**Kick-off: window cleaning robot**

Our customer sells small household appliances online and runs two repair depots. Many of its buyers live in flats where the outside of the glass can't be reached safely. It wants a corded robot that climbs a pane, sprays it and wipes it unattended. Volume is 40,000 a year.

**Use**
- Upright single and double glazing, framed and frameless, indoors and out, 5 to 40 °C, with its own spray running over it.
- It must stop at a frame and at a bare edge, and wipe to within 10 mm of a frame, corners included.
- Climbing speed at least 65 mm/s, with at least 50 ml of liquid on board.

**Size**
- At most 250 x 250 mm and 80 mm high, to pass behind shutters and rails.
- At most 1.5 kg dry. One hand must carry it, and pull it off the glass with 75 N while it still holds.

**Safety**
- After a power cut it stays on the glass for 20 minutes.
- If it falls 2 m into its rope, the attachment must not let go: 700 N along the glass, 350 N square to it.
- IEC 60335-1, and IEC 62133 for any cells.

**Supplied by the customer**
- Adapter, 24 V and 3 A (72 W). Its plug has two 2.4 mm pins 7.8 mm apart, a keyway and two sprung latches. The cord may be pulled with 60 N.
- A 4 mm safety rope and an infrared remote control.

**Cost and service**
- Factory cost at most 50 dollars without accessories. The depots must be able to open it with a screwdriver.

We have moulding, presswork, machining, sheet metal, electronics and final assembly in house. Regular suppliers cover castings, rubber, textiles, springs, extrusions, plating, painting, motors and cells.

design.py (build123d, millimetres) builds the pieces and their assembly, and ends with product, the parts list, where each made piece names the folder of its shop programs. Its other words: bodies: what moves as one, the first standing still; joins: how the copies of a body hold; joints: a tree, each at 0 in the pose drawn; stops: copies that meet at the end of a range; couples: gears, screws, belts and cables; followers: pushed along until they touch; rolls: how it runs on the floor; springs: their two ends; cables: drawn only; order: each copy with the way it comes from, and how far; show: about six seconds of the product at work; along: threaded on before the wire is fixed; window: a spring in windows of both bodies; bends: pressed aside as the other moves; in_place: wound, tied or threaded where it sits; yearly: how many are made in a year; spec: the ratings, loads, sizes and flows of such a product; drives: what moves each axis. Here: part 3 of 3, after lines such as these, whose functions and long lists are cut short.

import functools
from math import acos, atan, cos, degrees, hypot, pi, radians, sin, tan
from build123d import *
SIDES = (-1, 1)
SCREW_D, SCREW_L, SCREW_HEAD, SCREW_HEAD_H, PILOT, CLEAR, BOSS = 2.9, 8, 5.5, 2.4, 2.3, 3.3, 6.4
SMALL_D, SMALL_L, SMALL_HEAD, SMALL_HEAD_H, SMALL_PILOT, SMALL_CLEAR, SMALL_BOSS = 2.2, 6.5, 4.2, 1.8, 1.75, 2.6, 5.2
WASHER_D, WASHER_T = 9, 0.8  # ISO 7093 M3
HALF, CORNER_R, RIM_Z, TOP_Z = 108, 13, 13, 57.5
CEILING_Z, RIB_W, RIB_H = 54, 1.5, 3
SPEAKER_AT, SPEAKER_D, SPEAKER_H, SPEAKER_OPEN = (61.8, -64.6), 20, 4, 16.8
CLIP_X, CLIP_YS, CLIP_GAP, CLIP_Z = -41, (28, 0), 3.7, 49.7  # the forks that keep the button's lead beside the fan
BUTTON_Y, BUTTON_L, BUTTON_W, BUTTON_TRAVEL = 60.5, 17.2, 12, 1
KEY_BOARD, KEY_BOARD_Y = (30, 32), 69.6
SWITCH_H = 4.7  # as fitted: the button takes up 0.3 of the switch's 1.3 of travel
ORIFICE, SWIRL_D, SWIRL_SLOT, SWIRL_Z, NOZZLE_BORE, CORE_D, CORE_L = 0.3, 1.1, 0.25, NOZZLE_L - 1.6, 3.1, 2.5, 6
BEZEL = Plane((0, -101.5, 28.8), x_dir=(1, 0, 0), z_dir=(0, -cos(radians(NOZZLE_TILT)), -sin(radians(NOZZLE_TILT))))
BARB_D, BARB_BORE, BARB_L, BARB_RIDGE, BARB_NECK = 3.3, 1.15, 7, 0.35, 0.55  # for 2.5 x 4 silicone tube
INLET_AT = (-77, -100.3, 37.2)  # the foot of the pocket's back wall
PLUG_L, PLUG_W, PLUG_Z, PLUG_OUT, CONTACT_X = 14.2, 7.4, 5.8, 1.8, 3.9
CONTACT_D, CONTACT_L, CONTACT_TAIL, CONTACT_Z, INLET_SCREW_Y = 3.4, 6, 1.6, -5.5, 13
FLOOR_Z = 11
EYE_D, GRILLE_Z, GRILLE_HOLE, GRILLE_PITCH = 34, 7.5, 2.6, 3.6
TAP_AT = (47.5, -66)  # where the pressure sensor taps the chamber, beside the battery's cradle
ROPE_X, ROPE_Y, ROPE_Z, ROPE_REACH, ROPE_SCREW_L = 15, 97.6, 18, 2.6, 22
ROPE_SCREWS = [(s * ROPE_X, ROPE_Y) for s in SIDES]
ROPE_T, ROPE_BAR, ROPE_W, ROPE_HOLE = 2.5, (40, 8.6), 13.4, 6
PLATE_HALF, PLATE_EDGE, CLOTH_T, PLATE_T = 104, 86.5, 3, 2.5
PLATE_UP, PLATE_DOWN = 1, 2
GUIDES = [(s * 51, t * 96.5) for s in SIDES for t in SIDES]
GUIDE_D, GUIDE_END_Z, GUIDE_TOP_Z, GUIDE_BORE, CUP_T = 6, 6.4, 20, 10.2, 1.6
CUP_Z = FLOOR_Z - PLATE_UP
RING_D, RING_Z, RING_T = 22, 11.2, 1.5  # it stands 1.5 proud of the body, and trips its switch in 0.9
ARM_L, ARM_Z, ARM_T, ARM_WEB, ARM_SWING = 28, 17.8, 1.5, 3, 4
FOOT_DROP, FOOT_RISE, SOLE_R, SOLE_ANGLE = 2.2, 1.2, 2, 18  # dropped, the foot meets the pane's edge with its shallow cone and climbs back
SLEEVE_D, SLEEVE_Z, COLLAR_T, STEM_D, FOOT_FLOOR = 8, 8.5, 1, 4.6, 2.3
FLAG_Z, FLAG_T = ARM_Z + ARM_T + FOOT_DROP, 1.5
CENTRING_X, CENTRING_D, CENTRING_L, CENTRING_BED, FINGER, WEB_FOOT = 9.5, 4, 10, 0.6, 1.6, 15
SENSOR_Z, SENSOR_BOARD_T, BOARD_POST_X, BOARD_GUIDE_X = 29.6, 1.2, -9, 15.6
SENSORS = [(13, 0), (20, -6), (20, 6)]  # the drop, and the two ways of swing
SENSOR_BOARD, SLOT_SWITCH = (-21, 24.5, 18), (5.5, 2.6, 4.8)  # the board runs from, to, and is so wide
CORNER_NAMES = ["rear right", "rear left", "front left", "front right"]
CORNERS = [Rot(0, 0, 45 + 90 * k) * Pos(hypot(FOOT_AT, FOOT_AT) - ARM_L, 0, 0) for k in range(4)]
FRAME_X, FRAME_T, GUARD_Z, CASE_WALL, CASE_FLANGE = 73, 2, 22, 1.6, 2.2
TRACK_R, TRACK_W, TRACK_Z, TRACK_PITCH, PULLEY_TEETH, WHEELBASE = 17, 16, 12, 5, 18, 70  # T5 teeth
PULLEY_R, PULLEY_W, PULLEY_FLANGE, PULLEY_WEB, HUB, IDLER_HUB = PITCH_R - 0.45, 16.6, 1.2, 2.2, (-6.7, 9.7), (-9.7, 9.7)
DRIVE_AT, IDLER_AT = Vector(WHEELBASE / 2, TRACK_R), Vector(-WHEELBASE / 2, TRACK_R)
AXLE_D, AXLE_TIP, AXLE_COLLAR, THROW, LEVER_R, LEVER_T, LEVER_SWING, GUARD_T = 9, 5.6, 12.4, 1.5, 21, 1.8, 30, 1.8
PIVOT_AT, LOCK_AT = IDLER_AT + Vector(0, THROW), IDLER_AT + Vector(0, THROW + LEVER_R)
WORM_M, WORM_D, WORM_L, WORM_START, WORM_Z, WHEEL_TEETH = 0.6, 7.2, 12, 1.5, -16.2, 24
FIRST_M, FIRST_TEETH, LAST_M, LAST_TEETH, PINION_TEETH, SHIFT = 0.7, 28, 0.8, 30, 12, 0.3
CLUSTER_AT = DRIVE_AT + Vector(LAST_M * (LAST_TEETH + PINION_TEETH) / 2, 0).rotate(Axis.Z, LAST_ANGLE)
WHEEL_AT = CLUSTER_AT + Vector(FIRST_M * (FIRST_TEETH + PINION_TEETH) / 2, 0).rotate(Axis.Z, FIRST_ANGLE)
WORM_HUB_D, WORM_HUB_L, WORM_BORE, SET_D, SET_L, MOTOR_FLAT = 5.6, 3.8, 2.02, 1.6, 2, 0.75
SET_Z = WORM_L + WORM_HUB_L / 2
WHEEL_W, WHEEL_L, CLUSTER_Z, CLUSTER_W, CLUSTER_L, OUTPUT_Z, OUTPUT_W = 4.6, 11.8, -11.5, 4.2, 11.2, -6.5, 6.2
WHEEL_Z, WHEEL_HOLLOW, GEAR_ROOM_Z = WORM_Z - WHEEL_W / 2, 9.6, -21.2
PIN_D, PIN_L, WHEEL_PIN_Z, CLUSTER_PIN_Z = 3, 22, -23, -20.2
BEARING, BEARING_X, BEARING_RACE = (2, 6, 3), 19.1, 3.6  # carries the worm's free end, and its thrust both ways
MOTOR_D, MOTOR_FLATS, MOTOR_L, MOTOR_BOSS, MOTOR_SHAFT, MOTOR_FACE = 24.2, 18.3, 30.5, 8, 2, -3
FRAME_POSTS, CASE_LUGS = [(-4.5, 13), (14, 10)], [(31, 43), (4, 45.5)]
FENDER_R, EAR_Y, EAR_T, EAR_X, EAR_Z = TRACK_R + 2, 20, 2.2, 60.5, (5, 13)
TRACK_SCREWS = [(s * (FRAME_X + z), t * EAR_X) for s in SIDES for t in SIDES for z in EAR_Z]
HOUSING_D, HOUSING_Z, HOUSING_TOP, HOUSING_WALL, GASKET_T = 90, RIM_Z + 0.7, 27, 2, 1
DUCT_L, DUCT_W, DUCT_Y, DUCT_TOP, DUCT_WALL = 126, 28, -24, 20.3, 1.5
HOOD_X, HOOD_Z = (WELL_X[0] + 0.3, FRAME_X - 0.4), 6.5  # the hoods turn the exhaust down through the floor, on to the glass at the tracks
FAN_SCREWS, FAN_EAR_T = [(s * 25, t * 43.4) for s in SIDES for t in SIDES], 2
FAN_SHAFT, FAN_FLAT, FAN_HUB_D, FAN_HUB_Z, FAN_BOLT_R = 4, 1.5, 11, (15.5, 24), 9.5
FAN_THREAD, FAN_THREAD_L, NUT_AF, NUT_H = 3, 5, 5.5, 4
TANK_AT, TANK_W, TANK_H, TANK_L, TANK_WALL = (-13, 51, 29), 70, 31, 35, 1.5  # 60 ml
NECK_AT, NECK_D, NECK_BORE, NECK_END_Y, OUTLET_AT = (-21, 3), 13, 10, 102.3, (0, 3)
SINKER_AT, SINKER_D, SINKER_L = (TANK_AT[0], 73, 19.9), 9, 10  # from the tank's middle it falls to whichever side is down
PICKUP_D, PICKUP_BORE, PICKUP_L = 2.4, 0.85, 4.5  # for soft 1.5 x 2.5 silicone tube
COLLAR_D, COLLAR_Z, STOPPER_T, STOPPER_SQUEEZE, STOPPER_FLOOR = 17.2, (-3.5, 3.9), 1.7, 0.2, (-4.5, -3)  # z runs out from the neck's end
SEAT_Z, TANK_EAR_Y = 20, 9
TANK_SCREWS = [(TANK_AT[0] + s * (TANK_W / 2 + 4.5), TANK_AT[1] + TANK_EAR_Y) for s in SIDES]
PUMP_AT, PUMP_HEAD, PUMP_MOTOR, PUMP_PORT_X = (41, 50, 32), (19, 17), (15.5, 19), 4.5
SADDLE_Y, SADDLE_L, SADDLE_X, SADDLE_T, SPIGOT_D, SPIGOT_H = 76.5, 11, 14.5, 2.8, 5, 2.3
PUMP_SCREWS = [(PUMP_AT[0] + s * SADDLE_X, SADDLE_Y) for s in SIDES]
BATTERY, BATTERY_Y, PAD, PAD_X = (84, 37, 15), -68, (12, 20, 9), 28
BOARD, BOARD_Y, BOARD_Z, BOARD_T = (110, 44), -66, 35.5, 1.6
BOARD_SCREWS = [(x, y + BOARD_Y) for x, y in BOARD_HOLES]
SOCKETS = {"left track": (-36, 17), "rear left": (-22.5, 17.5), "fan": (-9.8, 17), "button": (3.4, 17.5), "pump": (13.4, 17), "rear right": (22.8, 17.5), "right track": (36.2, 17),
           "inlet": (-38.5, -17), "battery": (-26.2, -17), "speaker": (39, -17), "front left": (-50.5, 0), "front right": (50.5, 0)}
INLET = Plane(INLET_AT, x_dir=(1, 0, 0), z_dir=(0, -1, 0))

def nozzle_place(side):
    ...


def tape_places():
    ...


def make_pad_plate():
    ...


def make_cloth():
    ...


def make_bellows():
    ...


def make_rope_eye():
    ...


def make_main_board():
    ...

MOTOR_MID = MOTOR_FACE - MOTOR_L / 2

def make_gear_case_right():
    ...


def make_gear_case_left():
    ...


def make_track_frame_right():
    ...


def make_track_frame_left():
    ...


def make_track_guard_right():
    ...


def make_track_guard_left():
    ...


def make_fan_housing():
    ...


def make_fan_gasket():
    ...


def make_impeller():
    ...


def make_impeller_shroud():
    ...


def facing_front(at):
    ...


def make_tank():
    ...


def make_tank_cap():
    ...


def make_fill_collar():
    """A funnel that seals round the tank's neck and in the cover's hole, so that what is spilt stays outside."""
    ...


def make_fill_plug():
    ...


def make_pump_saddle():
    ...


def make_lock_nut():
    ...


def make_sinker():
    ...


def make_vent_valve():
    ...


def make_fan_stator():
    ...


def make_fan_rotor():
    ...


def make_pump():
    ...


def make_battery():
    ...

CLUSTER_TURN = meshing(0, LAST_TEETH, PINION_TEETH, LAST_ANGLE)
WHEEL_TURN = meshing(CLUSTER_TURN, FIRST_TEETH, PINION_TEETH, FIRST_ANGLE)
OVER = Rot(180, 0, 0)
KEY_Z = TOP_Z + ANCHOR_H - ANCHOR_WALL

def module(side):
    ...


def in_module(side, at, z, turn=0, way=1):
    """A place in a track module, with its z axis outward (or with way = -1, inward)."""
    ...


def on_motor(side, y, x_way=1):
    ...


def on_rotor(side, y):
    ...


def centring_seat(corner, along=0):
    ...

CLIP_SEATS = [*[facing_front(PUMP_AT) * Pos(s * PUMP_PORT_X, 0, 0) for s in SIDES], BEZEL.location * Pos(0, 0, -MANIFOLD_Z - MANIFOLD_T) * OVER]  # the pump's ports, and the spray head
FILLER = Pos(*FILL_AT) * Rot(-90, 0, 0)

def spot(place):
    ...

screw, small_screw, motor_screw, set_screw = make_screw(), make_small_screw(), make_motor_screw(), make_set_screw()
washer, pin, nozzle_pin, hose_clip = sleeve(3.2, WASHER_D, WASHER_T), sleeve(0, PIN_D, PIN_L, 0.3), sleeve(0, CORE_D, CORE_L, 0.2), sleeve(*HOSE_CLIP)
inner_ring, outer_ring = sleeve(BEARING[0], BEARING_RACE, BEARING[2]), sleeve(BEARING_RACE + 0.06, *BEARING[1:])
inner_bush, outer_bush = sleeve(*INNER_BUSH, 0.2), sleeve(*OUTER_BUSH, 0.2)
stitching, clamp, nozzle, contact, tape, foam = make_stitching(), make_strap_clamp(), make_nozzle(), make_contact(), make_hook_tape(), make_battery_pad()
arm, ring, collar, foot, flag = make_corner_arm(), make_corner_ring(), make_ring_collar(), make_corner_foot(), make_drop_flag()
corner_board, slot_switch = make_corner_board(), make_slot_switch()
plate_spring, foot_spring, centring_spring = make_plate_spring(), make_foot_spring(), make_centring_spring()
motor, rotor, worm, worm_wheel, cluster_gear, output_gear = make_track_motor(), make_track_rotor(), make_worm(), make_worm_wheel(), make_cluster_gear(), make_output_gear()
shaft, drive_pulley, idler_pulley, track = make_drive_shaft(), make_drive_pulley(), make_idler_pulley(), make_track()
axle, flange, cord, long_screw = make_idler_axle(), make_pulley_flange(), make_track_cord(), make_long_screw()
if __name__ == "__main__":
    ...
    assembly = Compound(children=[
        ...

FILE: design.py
        *[BEZEL.location * nozzle_place(s) * Pos(0, 0, SWIRL_Z - CORE_L) * nozzle_pin for s in SIDES],  # Nozzle pin
        *[seat * hose_clip for seat in CLIP_SEATS],  # Hose clip
        Pos(0, ROPE_Y, ROPE_Z - ROPE_T) * make_rope_eye(),  # Rope eye-1
        *[Pos(*at, ROPE_Z - ROPE_T) * OVER * long_screw for at in ROPE_SCREWS],  # Rope eye screw
        Location() * make_pad_plate(),  # Pad plate-1
        Location() * make_bellows(),  # Bellows-1
        Location() * make_cloth(),  # Cloth-1
        *[Pos(0, 0, CLOTH_T) * place * tape for place in tape_places()],  # Hook tape
        *[Pos(*at, CUP_Z) * plate_spring for at in GUIDES],  # Plate spring
        *[Pos(*at, GUIDE_END_Z - WASHER_T) * washer for at in GUIDES],  # Plate washer
        *[Pos(*at, GUIDE_END_Z - WASHER_T) * OVER * screw for at in GUIDES],  # Plate screw
        *[corner * arm for corner in CORNERS],  # Corner arm
        *[corner * Pos(ARM_L, 0, RING_Z) * ring for corner in CORNERS],  # Corner ring
        *[corner * Pos(ARM_L, 0, SLEEVE_Z) * collar for corner in CORNERS],  # Ring collar
        *[corner * Pos(ARM_L, 0, 0) * foot for corner in CORNERS],  # Corner foot
        *[corner * Pos(ARM_L, 0, FOOT_FLOOR) * foot_spring for corner in CORNERS],  # Foot spring
        *[corner * Pos(ARM_L, 0, FLAG_Z) * flag for corner in CORNERS],  # Drop flag
        *[corner * Pos(ARM_L, 0, FLAG_Z + FLAG_T) * small_screw for corner in CORNERS],  # Flag screw
        *[centring_seat(corner) * centring_spring for corner in CORNERS],  # Centring spring
        *[corner * Pos(0, 0, SENSOR_Z + SENSOR_BOARD_T) * OVER * corner_board for corner in CORNERS],  # Corner board
        *[corner * Pos(*at, SENSOR_Z) * OVER * slot_switch for corner in CORNERS for at in SENSORS],  # Slot switch
        *[corner * Pos(x, 0, SENSOR_Z + SENSOR_BOARD_T) * small_screw for corner in CORNERS for x in (0, BOARD_POST_X)],  # Corner board screw
        module(-1) * make_gear_case_left(),  # Gear case left-1
        module(1) * make_gear_case_right(),  # Gear case right-1
        module(-1) * make_track_frame_left(),  # Track frame left-1
        module(1) * make_track_frame_right(),  # Track frame right-1
        module(-1) * Pos(0, 0, -GUARD_Z) * make_track_guard_left(),  # Track guard left-1
        module(1) * Pos(0, 0, GUARD_Z) * make_track_guard_right(),  # Track guard right-1
        *[on_motor(s, MOTOR_FACE) * motor for s in SIDES],  # Track motor
        *[on_rotor(s, MOTOR_FACE) * rotor for s in SIDES],  # Track motor rotor
        *[on_rotor(s, WORM_START) * worm for s in SIDES],  # Worm
        *[on_rotor(s, WORM_START + SET_Z) * Pos(MOTOR_FLAT + SET_L, 0, 0) * Rot(0, 90, 0) * set_screw for s in SIDES],  # Worm screw, thread lock
        *[on_motor(s, BEARING_X) * inner_ring for s in SIDES],  # Worm bearing inner ring
        *[on_motor(s, BEARING_X) * outer_ring for s in SIDES],  # Worm bearing outer ring
        *[in_module(s, WHEEL_AT, WHEEL_Z, WHEEL_TURN) * worm_wheel for s in SIDES],  # Worm wheel
        *[in_module(s, CLUSTER_AT, CLUSTER_Z, CLUSTER_TURN) * cluster_gear for s in SIDES],  # Cluster gear
        *[in_module(s, DRIVE_AT, OUTPUT_Z) * output_gear for s in SIDES],  # Output gear
        *[in_module(s, at, z) * pin for s in SIDES for at, z in ((WHEEL_AT, WHEEL_PIN_Z), (CLUSTER_AT, CLUSTER_PIN_Z))],  # Gear pin
        *[in_module(s, DRIVE_AT, OUTPUT_Z) * shaft for s in SIDES],  # Drive shaft
        *[in_module(s, DRIVE_AT, 0) * inner_bush for s in SIDES],  # Inner bush
        *[in_module(s, DRIVE_AT, GUARD_Z) * outer_bush for s in SIDES],  # Outer bush
        *[in_module(s, PIVOT_AT, 0, 90) * axle for s in SIDES],  # Idler axle
        *[in_module(s, LOCK_AT, GUARD_Z + GUARD_T + LEVER_T) * screw for s in SIDES],  # Tension screw
        *[in_module(s, DRIVE_AT, TRACK_Z) * drive_pulley for s in SIDES],  # Drive pulley
        *[in_module(s, IDLER_AT, TRACK_Z) * idler_pulley for s in SIDES],  # Idler pulley
        *[in_module(s, (0, TRACK_R), TRACK_Z) * track for s in SIDES],  # Track
        *[in_module(s, (0, TRACK_R), TRACK_Z) * cord for s in SIDES],  # Track cord
        *[in_module(s, at, TRACK_Z + way * PULLEY_W / 2, way=way) * flange for s in SIDES for at, way in ((DRIVE_AT, -1), (IDLER_AT, 1))],  # Pulley flange
        *[in_module(s, at, -CASE_FLANGE, way=-1) * screw for s in SIDES for at in FRAME_POSTS + CASE_LUGS],  # Case screw
        *[in_module(s, at, GUARD_Z + GUARD_T) * screw for s in SIDES for at in FRAME_POSTS],  # Guard screw
        *[Pos(*at, EAR_Y + EAR_T) * screw for at in TRACK_SCREWS],  # Module screw
        Location() * make_fan_housing(),  # Fan housing-1
        Pos(0, 0, RIM_Z) * make_fan_gasket(),  # Fan gasket-1
        Pos(0, 0, HOUSING_TOP) * make_fan_stator(),  # Fan motor-1
        Pos(0, 0, HOUSING_TOP) * make_fan_rotor(),  # Fan motor rotor-1
        *[Pos(0, 0, HOUSING_TOP - HOUSING_WALL) * place * OVER * motor_screw for place in PolarLocations(FAN_BOLT_R, 3).locations],  # Fan motor screw, thread lock
        Location() * make_impeller(),  # Impeller-1
        Location() * make_impeller_shroud(),  # Impeller shroud-1
        Pos(0, 0, FAN_HUB_Z[0]) * OVER * make_lock_nut(),  # Impeller nut-1
        *[Pos(*at, HOUSING_Z + FAN_EAR_T) * screw for at in FAN_SCREWS],  # Fan screw
        facing_front(TANK_AT) * make_tank(),  # Tank-1
        facing_front(TANK_AT) * make_tank_cap(),  # Tank cap-1
        Pos(*SINKER_AT) * Rot(-90, 0, 0) * make_sinker(),  # Sinker-1
        *[Pos(*at, SEAT_Z + 2) * screw for at in TANK_SCREWS],  # Tank screw
        FILLER * make_fill_collar(),  # Fill collar-1
        FILLER * make_fill_plug(),  # Fill plug-1
        FILLER * Pos(0, 0, STOPPER_FLOOR[1]) * make_vent_valve(),  # Vent valve-1
        facing_front(PUMP_AT) * make_pump(),  # Pump-1
        facing_front((PUMP_AT[0], SADDLE_Y, PUMP_AT[2])) * make_pump_saddle(),  # Pump saddle-1
        *[Pos(*at, SEAT_Z + SPIGOT_H) * washer for at in PUMP_SCREWS],  # Saddle washer
        *[Pos(*at, SEAT_Z + SPIGOT_H + WASHER_T) * screw for at in PUMP_SCREWS],  # Saddle screw
        Pos(0, BATTERY_Y, RIM_Z) * make_battery(),  # Battery-1
        *[Pos(s * PAD_X, BATTERY_Y, RIM_Z + BATTERY[2]) * foam for s in SIDES],  # Battery pad
        Pos(0, BOARD_Y, BOARD_Z) * make_main_board(),  # Main board-1
        *[Pos(*at, BOARD_Z + BOARD_T) * screw for at in BOARD_SCREWS],  # Main board screw
    ])


# ---------------------------------------------------------------- the product

def made(name, material, finish, **more):
    return {name: {"folder": name.lower().replace(" ", "_"), "material": material, "finish": finish, **more}}


def bought(name, what, material, finish, grams, **more):
    return {name: {"bought": what, "material": material, "finish": finish, "grams": grams, **more}}


def copies(name, count, first=1):
    return [f"{name}-{k}" for k in range(first, first + count)]


def put(names, way=None, travel=30):
    names = [names] if isinstance(names, str) else names
    return {"put": names, "from": list(way), "travel": travel} if way else {"put": names}


def group(name, *steps):
    return {"group": name, "steps": list(steps)}


def hinge(name, moves, at, axis, on="chassis", **more):
    return {"name": name, "type": "hinge", "on": on, "moves": moves, "at": at, "axis": axis, **more}


def slide(name, moves, at, span, on="chassis", **more):
    return {"name": name, "type": "slide", "on": on, "moves": moves, "at": at, "axis": [0, 0, 1], "range": span, **more}


ABOVE, BELOW, AHEAD, BEHIND = (0, 0, 1), (0, 0, -1), (0, -1, 0), (0, 1, 0)
TRACKS = [(1, -1, "left"), (2, 1, "right")]
FEET = [(k + 1, CORNERS[k], CORNER_NAMES[k]) for k in range(4)]
GREY, PALE, DARK, NATURAL = "#b4b4b4 plastic", "#c9c9c9 plastic", "#2e2e30 plastic", "#efede4 plastic"
TRACK_MOTOR = "brushed DC motor 280, flat can, with Hall encoder and suppression capacitors, 24 V, 7000 rpm at 5.5 mN m, 6 W"
FAN_MOTOR = "brushless outrunner motor 2808, 1700 KV, with speed-regulating driver and Hall encoder, 12 to 24 V, 20000 rpm, 50 W"
WORM_BEARING = "shielded stainless ball bearing 692, 2 x 6 x 3"
KEY_SWITCH = "SMD push switch with a rubber dome, 6 mm square, 5 mm high, 1.3 mm travel, 16 V 50 mA, 1.6 N"


def module_steps(n, side, name):
    """The gears are laid in silicone grease before the frame closes their case."""
    out, inward = (side, 0, 0), (-side, 0, 0)
    return [group(f"{name} motor", put([f"Track motor-{n}", f"Track motor rotor-{n}"]), put(f"Worm-{n}", BEHIND), put(f"Worm screw, thread lock-{n}", tuple(on_rotor(side, 0).x_axis.direction)),
                  put([f"Worm bearing {ring} ring-{n}" for ring in ("inner", "outer")], BEHIND)),
            group(f"{name} output", put(f"Drive shaft-{n}"), put(f"Output gear-{n}", inward)),
            group(f"{name} frame", put(f"Track frame {name}-1"), put(f"Inner bush-{n}", out)),
            group(f"{name} guard", put(f"Track guard {name}-1"), put(f"Outer bush-{n}", inward)),
            group(f"{name} corded track", put(f"Track cord-{n}"), put(f"Track-{n}", out)),
            group(f"{name} belt", put(f"@{name} corded track"), put(f"Drive pulley-{n}", out), put(f"Idler pulley-{n}", inward),
                  put(f"Pulley flange-{2 * n - 1}", inward), put(f"Pulley flange-{2 * n}", out)),
            group(f"{name} module", put(f"Gear case {name}-1"), put(copies("Gear pin", 2, 2 * n - 1), out), put(f"Worm wheel-{n}", out), put(f"@{name} motor", out, 40),
                  put(f"Cluster gear-{n}", out), put(f"@{name} output", out), put(f"@{name} frame", out, 40), put(copies("Case screw", 4, 4 * n - 3), inward, 40),
                  put(f"@{name} belt", out), put(f"@{name} guard", out), put(copies("Guard screw", 2, 2 * n - 1), out), put(f"Idler axle-{n}", out), put(f"Tension screw-{n}", out)),
            put(f"@{name} module", ABOVE, 50)]


def corner_steps(n, name):
    return [group(f"{name} unit", put(f"Corner arm-{n}"), *[put(f"{piece}-{n}", BELOW) for piece in ("Corner ring", "Ring collar", "Foot spring", "Corner foot")],
                  put(f"Drop flag-{n}", ABOVE), put(f"Flag screw-{n}", ABOVE)),
            put(f"@{name} unit", ABOVE, 50),
            group(f"{name} board", put(f"Corner board-{n}"), put(copies("Slot switch", 3, 3 * n - 2), BELOW)),
            put(f"@{name} board", ABOVE)]

def lead(d, finish, start, leaving, *points, socket=None, arriving=BELOW, beside=0):
    """A cable or tube from start through points; with socket it ends in its plug on the main board, and beside moves one core of several aside."""
    if socket:
        points = (*points, (SOCKETS[socket][0], SOCKETS[socket][1] + BOARD_Y, BOARD_Z + BOARD_T + 4))
    path = [start, *[(x + beside, y, z) for x, y, z in points]]
    ways = [leaving, *[Vector(b) - Vector(a) for a, b in zip(path, path[2:])], arriving]
    return {"d": d, "finish": finish, "through": [["chassis", list(p), [round(v, 3) for v in Vector(w).normalized()]] for p, w in zip(path, ways)]}


def corner_plug(name, aside):
    corner = CORNERS[CORNER_NAMES.index(name)]
    return spot(corner * Pos(SENSOR_BOARD[0] + 2, aside, SENSOR_Z - 1.6)), tuple(-corner.x_axis.direction)


CORES, BUNDLES = ((-1, "red rubber"), (1, "black rubber")), ((-1, "grey rubber"), (1, "black rubber"))  # a bundle of signal cores runs beside a supply pair
TANK_OUTLET = (TANK_AT[0] + OUTLET_AT[0], TANK_AT[1] - TANK_WALL - BARB_L, TANK_AT[2] + OUTLET_AT[1])
PUMP_INLET, PUMP_OUTLET, SPRAY_BARB = (spot(seat * Pos(0, 0, 0.5)) for seat in CLIP_SEATS)
NOZZLE_WAYS = [(n, (BEZEL.location * nozzle_place(s)).z_axis.direction) for n, s in enumerate(SIDES, 1)]

product = {
    "name": "Window cleaning robot",
    "yearly": 40000,
    "pieces": {
        **made("Chassis", "PC-ABS", GREY), **made("Cover", "ABS", "white plastic"), **made("Top panel", "ABS", "#dedede plastic"),
        **made("Strap", "leather", "#d9722e leather"), **made("Strap webbing", "fabric", "#d9722e fabric"), **made("Front anchor", "ABS", GREY), **made("Rear anchor", "ABS", GREY),
        **made("Strap clamp", "galvanised steel DX51D", "zinc steel"), **made("Power button", "ABS", GREY), **made("Window", "PC", "#2c0607 plastic"),
        **made("Inlet", "PA6", "#858585 plastic"), **made("Nozzle bezel", "ABS", GREY), **made("Manifold", "ABS", GREY), **made("Nozzle", "ABS", GREY),
        **made("Rope eye", "stainless steel 304", "stainless steel"), **made("Pad plate", "ABS", DARK), **made("Bellows", "silicone", "dark grey rubber"),
        **made("Cloth", "fabric", "#a9a9a9 fabric"), **made("Hook tape", "fabric", "black fabric"),
        **made("Corner arm", "acetal (POM)", DARK), **made("Corner ring", "acetal (POM)", "#6a6a6a plastic"), **made("Ring collar", "acetal (POM)", PALE),
        **made("Corner foot", "acetal (POM)", PALE), **made("Drop flag", "acetal (POM)", DARK),
        **{name: entry for spring in ("Plate", "Foot", "Centring") for name, entry in made(f"{spring} spring", "stainless steel 304", "stainless steel").items()},
        **{name: entry for piece in ("Gear case", "Track frame", "Track guard") for _, _, side in TRACKS for name, entry in made(f"{piece} {side}", "PA6-GF30", DARK).items()},
        **made("Worm", "brass C360", "brass"), **made("Worm wheel", "acetal (POM)", NATURAL), **made("Cluster gear", "acetal (POM)", NATURAL),
        **made("Output gear", "acetal (POM)", NATURAL), **made("Drive shaft", "stainless steel 303", "stainless steel"),
        **made("Drive pulley", "acetal (POM)", PALE), **made("Idler pulley", "acetal (POM)", PALE), **made("Pulley flange", "acetal (POM)", PALE),
        **made("Idler axle", "PA6", NATURAL), **made("Track", "rubber EPDM", "dark grey rubber"),
        **made("Fan housing", "PA6-GF30", DARK), **made("Fan gasket", "foam", "black foam"), **made("Impeller", "PA6-GF30", NATURAL), **made("Impeller shroud", "PA6-GF30", NATURAL),
        **made("Tank", "PP", "#dfe8ee plastic"), **made("Tank cap", "PP", "#dfe8ee plastic"), **made("Fill plug", "silicone", "light grey rubber"), **made("Fill collar", "silicone", "light grey rubber"),
        **made("Pump saddle", "rubber EPDM", "black rubber"), **made("Battery pad", "foam", "black foam"),
        **made("Main board", "FR4", "green"), **made("Button board", "FR4", "green"), **made("Corner board", "FR4", "green"),
        **bought("Stitching", "polyester sewing thread, tex 135", "polyester", "#f0cfae fabric", 0.1),
        **bought("Track motor", TRACK_MOTOR, "steel", "zinc steel", 46), **bought("Track motor rotor", TRACK_MOTOR, "steel", "steel", 3),
        **bought("Worm bearing inner ring", WORM_BEARING, "stainless steel", "steel", 0.1), **bought("Worm bearing outer ring", WORM_BEARING, "stainless steel", "steel", 0.25),
        **bought("Track cord", "endless woven polyester band, 14 x 0.9, 230 long", "polyester", "white fabric", 2.5),
        **bought("Fan motor", FAN_MOTOR, "aluminium", "black anodised", 48,
                 threads=[{"male": False, "d": 3, "pitch": 0.5, "from": spot(p), "to": spot(p * Pos(0, 0, 3.6))} for p in PolarLocations(FAN_BOLT_R, 3).locations]),
        **bought("Fan motor rotor", FAN_MOTOR, "steel", "grey anodised", 32,
                 threads=[{"male": True, "d": FAN_THREAD, "pitch": 0.5, "from": [0, 0, FAN_HUB_Z[0] - HOUSING_TOP + 0.3], "to": [0, 0, FAN_HUB_Z[0] - HOUSING_TOP - FAN_THREAD_L]}]),
        **bought("Pump", "diaphragm water pump with check valves, 5 V 2 W, 100 ml/min free, 2 bar shut", "plastic", "white plastic", 20),
        **bought("Hose clip", "spring band hose clip for 4 mm tube", "stainless steel", "stainless steel", 0.1),
        **bought("Vent valve", "duckbill check valve, 3.6 mm, opens at 5 mbar", "silicone", "red rubber", 0.06),
        **bought("Battery", "lithium polymer battery pack 14.8 V 1 Ah with protection board, resettable fuse and thermistor", "lithium cells", "blue plastic", 105),
        **bought("Speaker", "splash-proof film loudspeaker, 20 mm, 8 ohm, 0.8 W", "steel", "black", 2.5),
        **bought("Inlet contact", "turned socket contact for a 2.4 mm pin, 5 A, solder tail", "brass", "blackened steel", 0.4),
        **bought("Slot switch", "SMD slotted optical switch, 3 mm gap, 5.5 x 2.6 x 4.8", "plastic", "black plastic", 0.1),
        **bought("Key switch", KEY_SWITCH, "pa6", "black plastic", 0.25), **bought("Key plunger", KEY_SWITCH, "pom", "grey plastic", 0.03),
        **bought("Inner bush", "sintered bronze bush 5 x 9 x 5", "sintered bronze", "bronze", 1.5), **bought("Outer bush", "sintered bronze bush 3 x 6 x 4", "sintered bronze", "bronze", 0.6),
        **{name: entry for use in ("Plate", "Saddle") for name, entry in bought(f"{use} washer", "large washer ISO7093 M3, 9 x 0.8", "steel", "zinc steel", 0.35).items()},
        **bought("Sinker", "weighted pick-up filter for 1.5 x 2.5 tube, 9 x 10", "stainless steel", "stainless steel", 4.5),  # it hangs on its hose and falls to the tank's lowest side
        "Gear pin": {"bought": f"ISO2338 {PIN_D}x{PIN_L}"}, "Nozzle pin": {"bought": f"ISO2338 {CORE_D}x{CORE_L}", "material": "stainless steel", "finish": "stainless steel"}, "Impeller nut": {"bought": f"ISO10511 M{FAN_THREAD}"},
        "Fan motor screw, thread lock": {"bought": "ISO7045 M3x5"}, "Worm screw, thread lock": {"bought": f"ISO4026 M{SET_D}x{SET_L}"},
        **{f"{use} screw": {"bought": f"TAPPING {SCREW_D}x{SCREW_L}"} for use in ("Cover", "Anchor", "Tension", "Plate", "Case", "Guard", "Module", "Fan", "Tank", "Saddle", "Main board")},
        "Rope eye screw": {"bought": f"TAPPING {SCREW_D}x{ROPE_SCREW_L}"},
        **{f"{use} screw": {"bought": f"TAPPING {SMALL_D}x{SMALL_L}"} for use in ("Button board", "Inlet", "Flag", "Corner board")},
    },
    "bodies": {
        "chassis": ["Chassis-1"],
        "pad": ["Pad plate-1", "Cloth-1", *copies("Hook tape", 4)],
        "impeller": ["Fan motor rotor-1", "Impeller-1", "Impeller shroud-1", "Impeller nut-1"],
        "button": ["Power button-1"], "key": ["Key plunger-1"],
        **{f"{name} {body}": [f"{piece}-{n}" for piece in pieces] + [f"Pulley flange-{k}" for k in flanges] for n, _, name in TRACKS for body, pieces, flanges in (
            ("drive pulley", ["Drive pulley", "Drive shaft", "Output gear"], [2 * n - 1]), ("idler pulley", ["Idler pulley"], [2 * n]), ("cluster gear", ["Cluster gear"], []),
            ("worm gear", ["Worm wheel"], []), ("motor rotor", ["Track motor rotor", "Worm", "Worm screw, thread lock", "Worm bearing inner ring"], []))},
        **{f"{name} {body}": [f"{piece}-{n}" for piece in pieces] for n, _, name in FEET for body, pieces in (
            ("arm", ["Corner arm", "Ring collar"]), ("ring", ["Corner ring"]), ("plunger", ["Corner foot", "Drop flag", "Flag screw"]))},
    },
    "joins": [
        ["Top panel-1", "Cover-1", "glue"], ["Window-1", "Rear anchor-1", "glue"], ["Speaker-1", "Cover-1", "glue"], ["Key switch-1", "Button board-1", "solder"],
        ["Manifold-1", "Nozzle bezel-1", "weld"], ["Tank cap-1", "Tank-1", "weld"], ["Impeller shroud-1", "Impeller-1", "weld"],
        ["Fill plug-1", "Tank-1", "press"], ["Fill collar-1", "Tank-1", "press"], ["Fill collar-1", "Cover-1", "press"], ["Vent valve-1", "Fill plug-1", "press"],
        ["Pump-1", "Pump saddle-1", "press"], ["Fan gasket-1", "Chassis-1", "glue"],
        *[[clip, nipple, "clamp"] for clip, nipple in zip(copies("Hose clip", 3), ("Pump-1", "Pump-1", "Manifold-1"))],  # each clip clamps its hose on the nipple
        ["Bellows-1", "Chassis-1", "press"],  # its other bead is pressed into the plate's groove first
        ["Strap webbing-1", "Strap-1", "sew"],
        *[[f"Nozzle pin-{n}", f"Nozzle-{n}", "press"] for n in (1, 2)],
        *[join for n, _, _ in TRACKS for join in (
            [f"Track-{n}", f"Track cord-{n}", "overmould"], [f"Pulley flange-{2 * n - 1}", f"Drive pulley-{n}", "weld"], [f"Pulley flange-{2 * n}", f"Idler pulley-{n}", "weld"],
            [f"Output gear-{n}", f"Drive shaft-{n}", "press"], [f"Worm bearing inner ring-{n}", f"Track motor rotor-{n}", "press"])],
        *[[copy, "Strap-1", "sew"] for copy in copies("Stitching", 2)],
        *[[copy, "Nozzle bezel-1", "glue"] for copy in copies("Nozzle", 2)],
        *[[copy, "Inlet-1", "glue"] for copy in copies("Inlet contact", 2)],  # potted
        *[[copy, "Battery-1", "glue"] for copy in copies("Battery pad", 2)],
        *[[copy, "Pad plate-1", "glue"] for copy in copies("Hook tape", 4)],
        *[["Cloth-1", copy, "glue"] for copy in copies("Hook tape", 4)],  # hook and loop, which peels off for washing
        *[[f"Ring collar-{n}", f"Corner arm-{n}", "press"] for n, _, _ in FEET],
        *[[copy, f"Corner board-{n}", "solder"] for n, _, _ in FEET for copy in copies("Slot switch", 3, 3 * n - 2)],
        # Bushes and pins are also shut in at both ends, so they stay when the nylon swells.
        *[[a, b, "press"] for n, _, name in TRACKS for a, b in (
            (f"Inner bush-{n}", f"Track frame {name}-1"), (f"Outer bush-{n}", f"Track guard {name}-1"),
            (f"Gear pin-{2 * n - 1}", f"Gear case {name}-1"), (f"Gear pin-{2 * n}", f"Gear case {name}-1"))],
    ],
    "joints": [
        *[joint for _, s, name in TRACKS for joint in (
            hinge(f"{name} track", f"{name} drive pulley", spot(in_module(s, DRIVE_AT, TRACK_Z)), [1, 0, 0]),
            hinge(f"{name} idler", f"{name} idler pulley", spot(in_module(s, IDLER_AT, TRACK_Z)), [1, 0, 0]),
            hinge(f"{name} cluster", f"{name} cluster gear", spot(in_module(s, CLUSTER_AT, CLUSTER_Z + CLUSTER_L / 2)), [1, 0, 0]),
            hinge(f"{name} worm stage", f"{name} worm gear", spot(in_module(s, WHEEL_AT, WHEEL_Z + WHEEL_L / 2)), [1, 0, 0]),
            hinge(f"{name} motor", f"{name} motor rotor", spot(on_motor(s, MOTOR_MID)), [0, 1, 0]))],
        hinge("fan", "impeller", [0, 0, HOUSING_TOP + 7], [0, 0, 1]),
        # Plate and feet go below the tracks when the robot is taken off, and a foot also where it passes the pane's edge
        slide("floating plate", "pad", [0, 0, CUP_Z], [-PLATE_DOWN, PLATE_UP], lifted=True),
        slide("power button", "button", [0, BUTTON_Y, KEY_Z], [-BUTTON_TRAVEL, 0]),
        slide("key switch", "key", [0, BUTTON_Y, CEILING_Z + SWITCH_H], [-BUTTON_TRAVEL, 0]),
        *[joint for _, corner, name in FEET for joint in (
            hinge(f"{name} swing", f"{name} arm", spot(corner * Pos(0, 0, ARM_Z)), [0, 0, 1], range=[-ARM_SWING, ARM_SWING]),
            hinge(f"{name} roll", f"{name} ring", spot(corner * Pos(ARM_L, 0, RING_Z)), [0, 0, 1], on=f"{name} arm"),
            slide(f"{name} drop", f"{name} plunger", spot(corner * Pos(ARM_L, 0, RIM_Z)), [-FOOT_DROP, FOOT_RISE], on=f"{name} arm", lifted=True))],
    ],
    "stops": [
        {"joint": "floating plate", "at": -PLATE_DOWN, "between": ["Pad plate-1", "Plate washer-1"]},
        {"joint": "floating plate", "at": PLATE_UP, "between": ["Pad plate-1", "Chassis-1"]},
        {"joint": "power button", "at": 0, "between": ["Power button-1", "Rear anchor-1"]},
        {"joint": "key switch", "at": -BUTTON_TRAVEL, "between": ["Key plunger-1", "Key switch-1"]},
        *[{"joint": f"{name} swing", "at": s * ARM_SWING, "between": [f"Corner arm-{n}", "Chassis-1"]} for n, _, name in FEET for s in SIDES],
        *[{"joint": f"{name} drop", "at": at, "between": [f"{piece}-{n}" for piece in pair]}
          for n, _, name in FEET for at, pair in ((-FOOT_DROP, ("Drop flag", "Corner arm")), (FOOT_RISE, ("Corner foot", "Ring collar")))],
    ],
    "couples": [couple for n, _, name in TRACKS for couple in (
        {"follows": f"{name} idler", "drive": f"{name} track", "between": [f"Idler pulley-{n}", f"Drive pulley-{n}"], "belt": f"Track-{n}"},
        {"follows": f"{name} cluster", "drive": f"{name} track", "ratio": -LAST_TEETH / PINION_TEETH, "between": [f"Cluster gear-{n}", f"Output gear-{n}"]},
        {"follows": f"{name} worm stage", "drive": f"{name} cluster", "ratio": -FIRST_TEETH / PINION_TEETH, "between": [f"Worm wheel-{n}", f"Cluster gear-{n}"]},
        {"follows": f"{name} motor", "drive": f"{name} worm stage", "ratio": WHEEL_TEETH, "between": [f"Worm-{n}", f"Worm wheel-{n}"]})],
    "followers": [{"joint": "key switch", "between": ["Key plunger-1", "Power button-1"], "toward": 1}],  # the switch's dome lifts plunger and button
    # 5.5 mN m through 140:1 at 43% efficiency; the bridges limit the current at the peak.
    "drives": [*[{"joint": f"{name} track", "by": [f"Track motor-{n}", f"Track motor rotor-{n}"], "rated": 0.33, "peak": 0.6, "speed": 300} for n, _, name in TRACKS],
               {"joint": "fan", "by": ["Fan motor-1", "Fan motor rotor-1"], "rated": 0.02, "peak": 0.04, "speed": 120000}],
    # It runs on the tracks round these pulleys, and on upright glass as on level
    "rolls": {"along": list(AHEAD), "wheels": [[f"{name} {joint}", f"{piece} pulley-{n}"] for n, _, name in TRACKS for joint, piece in (("track", "Drive"), ("idler", "Idler"))]},
    "bends": [["Bellows-1", "Pad plate-1"]],
    "springs": [
        *[{"copy": f"Plate spring-{k + 1}", "from": ["pad", [*at, CUP_Z]], "to": ["chassis", [*at, GUIDE_TOP_Z]]} for k, at in enumerate(GUIDES)],
        *[{"copy": f"Foot spring-{n}", "from": [f"{name} plunger", spot(corner * Pos(ARM_L, 0, FOOT_FLOOR))], "to": [f"{name} arm", spot(corner * Pos(ARM_L, 0, SLEEVE_Z))]} for n, corner, name in FEET],
        *[{"copy": f"Centring spring-{n}", "from": [f"{name} arm", spot(centring_seat(corner))], "to": ["chassis", spot(centring_seat(corner, CENTRING_L))], "window": True} for n, corner, name in FEET],
    ],
    # Rails: VIN 24 V 3 A from the outside adapter, through the inlet, a plug with two 3 A contacts a pole and a fuse of 3.15 A. At work it gives 2.1 A, and 3 A with fan and both tracks at their limits.
    # VBAT 14.8 V from the pack: a step-down charger gives 0.2 A, then 16.8 V, and ends by itself; it pauses while the tracks run.
    # VM is the higher of the two, through diodes; 5 V 1 A from a step-down converter on VM; 3.3 V 0.2 A from a regulator on 5 V.
    # Track motors: a DRV8870 each on VM, limited at 0.44 A, with its shunt read by the controller, and Hall encoders on 3.3 V: the six-core track leads. Their worms hold them, so there are no brakes.
    # Fan: its own driver on VM, with speed command and speed signal: the four-core fan lead of 0.25 mm2. It takes 1.5 A at work, and the driver never draws over 2 A; its peak torque is for starting.
    # Power cut: tracks and pump stop. The fan is wound to reach 17500 rpm on 12.5 V, and is held there: 2.4 kPa for 24 W, or 2 A at most from the pack.
    # Plugs that differ in their pins differ in series or pin count: inlet XH 4, battery XH 3, fan XA 4, tracks PH 6, pump PH 2, speaker GH 2, corners GH 5, button GH 6.
    # Pump: a MOSFET on 5 V, 0.4 A: the pump lead. Speaker: a class D amplifier on 5 V: the speaker lead.
    # Corner switches: three inputs each, on 3.3 V: the five-core corner leads. Button, light and infrared receiver: the six-core button lead.
    # There is no stop button: a long press on the power button stops all drives and opens the battery's switch.
    "cables": [  # all
        *[lead(1.3, finish, spot(INLET.location * Pos(s * CONTACT_X, PLUG_Z, CONTACT_Z - 3)), BEHIND, (INLET_AT[0] + s * 3.4 - 1.25 * k, -84, 44), (-66, -74 - s, 47 + t),
               (-45, -62 - s, 48.5 + t), (-22, -59 - s, 48.5 + t), (-11 - s - 1.25 * k, -67, 48.5 + t), (-20, -75 + s, 48.5 + t), (-33, -78 + s, 48.5 + t), socket="inlet", beside=1.25 * k)
          for s, finish in CORES for k, t in ((s, 0.7), (3 * s, -0.7))],
        *[lead(1.6, finish, (SOCKETS["battery"][0] + 2.5 * s, BATTERY_Y - BATTERY[1] / 2, 24), AHEAD, *[(SOCKETS["battery"][0], y, z) for y, z in ((-92, 32), (-93.5, 43), (-88, 49))], socket="battery", beside=2.5 * s)
          for s, finish in (*CORES, (0, "white rubber"))],
        *[lead(2.6, "black rubber", spot(on_motor(s, MOTOR_FACE - MOTOR_L - 8) * Pos(9, 0, 0)), AHEAD, (s * 52, -50, 47), (s * 42, -51, 50), socket=f"{name} track") for _, s, name in TRACKS],
        lead(3.2, "black rubber", (0, -23.5, HOUSING_TOP + 9), ABOVE, (-3, -30, 44.5), (-8, -42, 49), socket="fan"),
        *[lead(1.8, finish, (1.2 * b, KEY_BOARD_Y - 13, CEILING_Z - BOARD_T - 1.6), AHEAD, (-8, 47, 48), (-28, 43, 49), *[(CLIP_X, y + t * 3, CLIP_Z) for y in CLIP_YS for t in (1, -1)],
               (-36, -24, 49), (-18, -37, 49), (-2, -41, 49), socket="button", beside=0.9 * b)
          for b, finish in BUNDLES],
        *[lead(1.2, finish, (PUMP_AT[0] + 4 * s, PUMP_AT[1] + PUMP_HEAD[1] + PUMP_MOTOR[1] + 2.5, PUMP_AT[2] + 4), BEHIND, (PUMP_AT[0] + 2 * s, 95, 41), (PUMP_AT[0], 88, 47), (40, 50, 46),
               (31, 10, 42), (26, -25, 42), (17, -41, 48.5), socket="pump", beside=s) for s, finish in CORES],
        *[lead(1.8, finish, *corner_plug(name, -b), (s * 56, 52, 33), (s * 50, 33, 41), (s * 39, 5, 44), (s * 34, -25, 45), (s * 26, -42, 49), socket=name, beside=b)
          for s, name in ((-1, "rear left"), (1, "rear right")) for b, finish in BUNDLES],
        *[lead(1.8, finish, *corner_plug(name, b), (s * 60, -57, 31), (s * 60, -55, 40), (s * 55.5, -61, 46), socket=name, beside=b)
          for s, name in ((-1, "front left"), (1, "front right")) for b, finish in BUNDLES],
        *[lead(1, finish, (SPEAKER_AT[0] + 1.5 * s, SPEAKER_AT[1] - 6.3, CEILING_Z - 2.5), BELOW, (56, -74 - s, 47), (40, -66 - s, 48), (24, -61 - s, 48), (14, -69, 48),
               (22, -76 + s, 48), (35, -79 + s, 48), socket="speaker", beside=0.625 * s) for s, finish in CORES],
        lead(4, "clear", TANK_OUTLET, AHEAD, (-1, 29.5, 32), (24, 29.5, 32), spot(CLIP_SEATS[0] * Pos(0, 0, BARB_L)), PUMP_INLET, arriving=BEHIND),
        lead(4, "clear", PUMP_OUTLET, AHEAD, spot(CLIP_SEATS[1] * Pos(0, 0, BARB_L)), (40, 15, 33), (31, -20, 32), (15, -52, 31), (4, -72, 31.5),
             spot(CLIP_SEATS[2] * Pos(0, 0, BARB_L)), SPRAY_BARB, arriving=tuple(BEZEL.z_dir)),
        lead(2.5, "clear", (TANK_OUTLET[0], TANK_AT[1] + PICKUP_L, TANK_OUTLET[2]), BEHIND, SINKER_AT, arriving=BEHIND),
        lead(4, "clear", (*TAP_AT, RIM_Z + BARB_L), ABOVE, (*TAP_AT, BOARD_Z - 5), arriving=ABOVE),
    ],
    "order": [
        put("Chassis-1"),
        group("impeller wheel", put("Impeller-1"), put("Impeller shroud-1", BELOW)),
        group("fan unit", put("Fan housing-1"), put(["Fan motor-1", "Fan motor rotor-1"], ABOVE), put(copies("Fan motor screw, thread lock", 3), BELOW), put("@impeller wheel", BELOW), put("Impeller nut-1", BELOW)),
        put("Fan gasket-1", ABOVE), put("@fan unit", ABOVE, 40), put(copies("Fan screw", 4), ABOVE),
        *[step for track in TRACKS for step in module_steps(*track)], put(copies("Module screw", 8), ABOVE, 40),
        put(copies("Centring spring", 4), ABOVE),
        *[step for n, _, name in FEET for step in corner_steps(n, name)], put(copies("Corner board screw", 8), ABOVE),
        group("water tank", put("Tank-1"), put("Sinker-1", AHEAD, 40), put("Tank cap-1", AHEAD)), put("@water tank", ABOVE, 40), put(copies("Tank screw", 2), ABOVE, 40),
        group("pump unit", put("Pump-1"), put("Pump saddle-1", BEHIND), put(copies("Hose clip", 2), AHEAD)), put("@pump unit", ABOVE, 40), put(copies("Saddle washer", 2), ABOVE, 40), put(copies("Saddle screw", 2), ABOVE, 40),
        *[group(f"nozzle {n}", put(f"Nozzle-{n}"), put(f"Nozzle pin-{n}", tuple(-way))) for n, way in NOZZLE_WAYS],
        group("spray head", put("Nozzle bezel-1"), *[put(f"@nozzle {n}", tuple(way)) for n, way in NOZZLE_WAYS], put("Manifold-1", tuple(-BEZEL.z_dir)), put("Hose clip-3", tuple(-BEZEL.z_dir))),
        put("@spray head", AHEAD),
        put("Battery-1", ABOVE, 40), put(copies("Battery pad", 2), ABOVE), put("Main board-1", ABOVE), put(copies("Main board screw", 4), ABOVE),
        group("stitched strap", put("Strap webbing-1"), put("Strap-1", ABOVE), {"put": copies("Stitching", 2), "in_place": "threaded"}),
        group("keypad", put("Rear anchor-1"), put("Window-1", BELOW), put("Power button-1", BELOW)),
        group("key board", put("Button board-1"), put(["Key switch-1", "Key plunger-1"], ABOVE)),
        group("power inlet", put("Inlet-1"), put(copies("Inlet contact", 2), AHEAD)),
        group("lid", put("Cover-1"), put("Top panel-1", ABOVE), put("@stitched strap", ABOVE), put("Front anchor-1", ABOVE), put("@keypad", ABOVE),
              put(copies("Strap clamp", 2), BELOW, 50), put(copies("Anchor screw", 4), BELOW, 50), put("@key board", BELOW, 50), put(copies("Button board screw", 2), BELOW, 50),
              put("Speaker-1", BELOW, 50), put("@power inlet", AHEAD), put("Inlet screw-1", BELOW, 40)),
        put("@lid", ABOVE, 60), put(copies("Cover screw", 8), BELOW, 40), put("Rope eye-1", BELOW), put(copies("Rope eye screw", 2), BELOW, 40),
        group("stopper", put("Fill plug-1"), put("Vent valve-1", BEHIND)), put("Fill collar-1", BEHIND), put("@stopper", BEHIND),
        # The inner bead is rolled into the open plate; the plate is then pressed to its upper stop, which seats the outer one.
        group("floating unit", put("Pad plate-1"), put("Bellows-1", ABOVE)),
        put(copies("Plate spring", 4), BELOW), put("@floating unit", BELOW), put(copies("Plate washer", 4), BELOW), put(copies("Plate screw", 4), BELOW),
        put(copies("Hook tape", 4), BELOW), put("Cloth-1", BELOW),
    ],
    "show": [
        {"move": {"power button": -BUTTON_TRAVEL}, "seconds": 0.3}, {"light": True, "move": {"power button": 0, "fan": 720}, "seconds": 0.7},
        {"move": {"roll": 160, "fan": 3600}, "seconds": 2.2, "steady": True},
        {"move": {"front left swing": -ARM_SWING, "front right swing": ARM_SWING, "floating plate": PLATE_UP, "fan": 4320}, "seconds": 0.5},
        {"move": {"front left swing": 0, "front right swing": 0, "floating plate": 0, "fan": 5040}, "seconds": 0.4},
        {"move": {"roll": 0, "fan": 7920}, "seconds": 2.2, "steady": True},
    ],
    "spec": {
        "size": [2 * HALF, 2 * HALF, None], "grams": 1300,
        "volts": 24, "watts": 72, "run_hours": 0.33,  # it works on the cable; the hours are those of the fan alone on the battery after a power cut
        "loads": [{"on": "Strap-1", "newtons": 75, "way": list(ABOVE)},  # pulled off the glass with the fan running
                  {"on": "Rope eye-1", "newtons": 700, "way": list(BEHIND)}, {"on": "Rope eye-1", "newtons": 350, "way": list(BELOW)}],  # a fall of 2 m into the rope, straight or tumbling
        "flows": [{"of": "air", "bar": 0.032, "in": [0, 0, GRILLE_Z + 1], "out": [sum(HOOD_X) / 2, DUCT_Y, FLOOR_Z + 1], "bore": 2}],  # the fan draws the chamber down by this much; the water runs in the tubes
    },
}
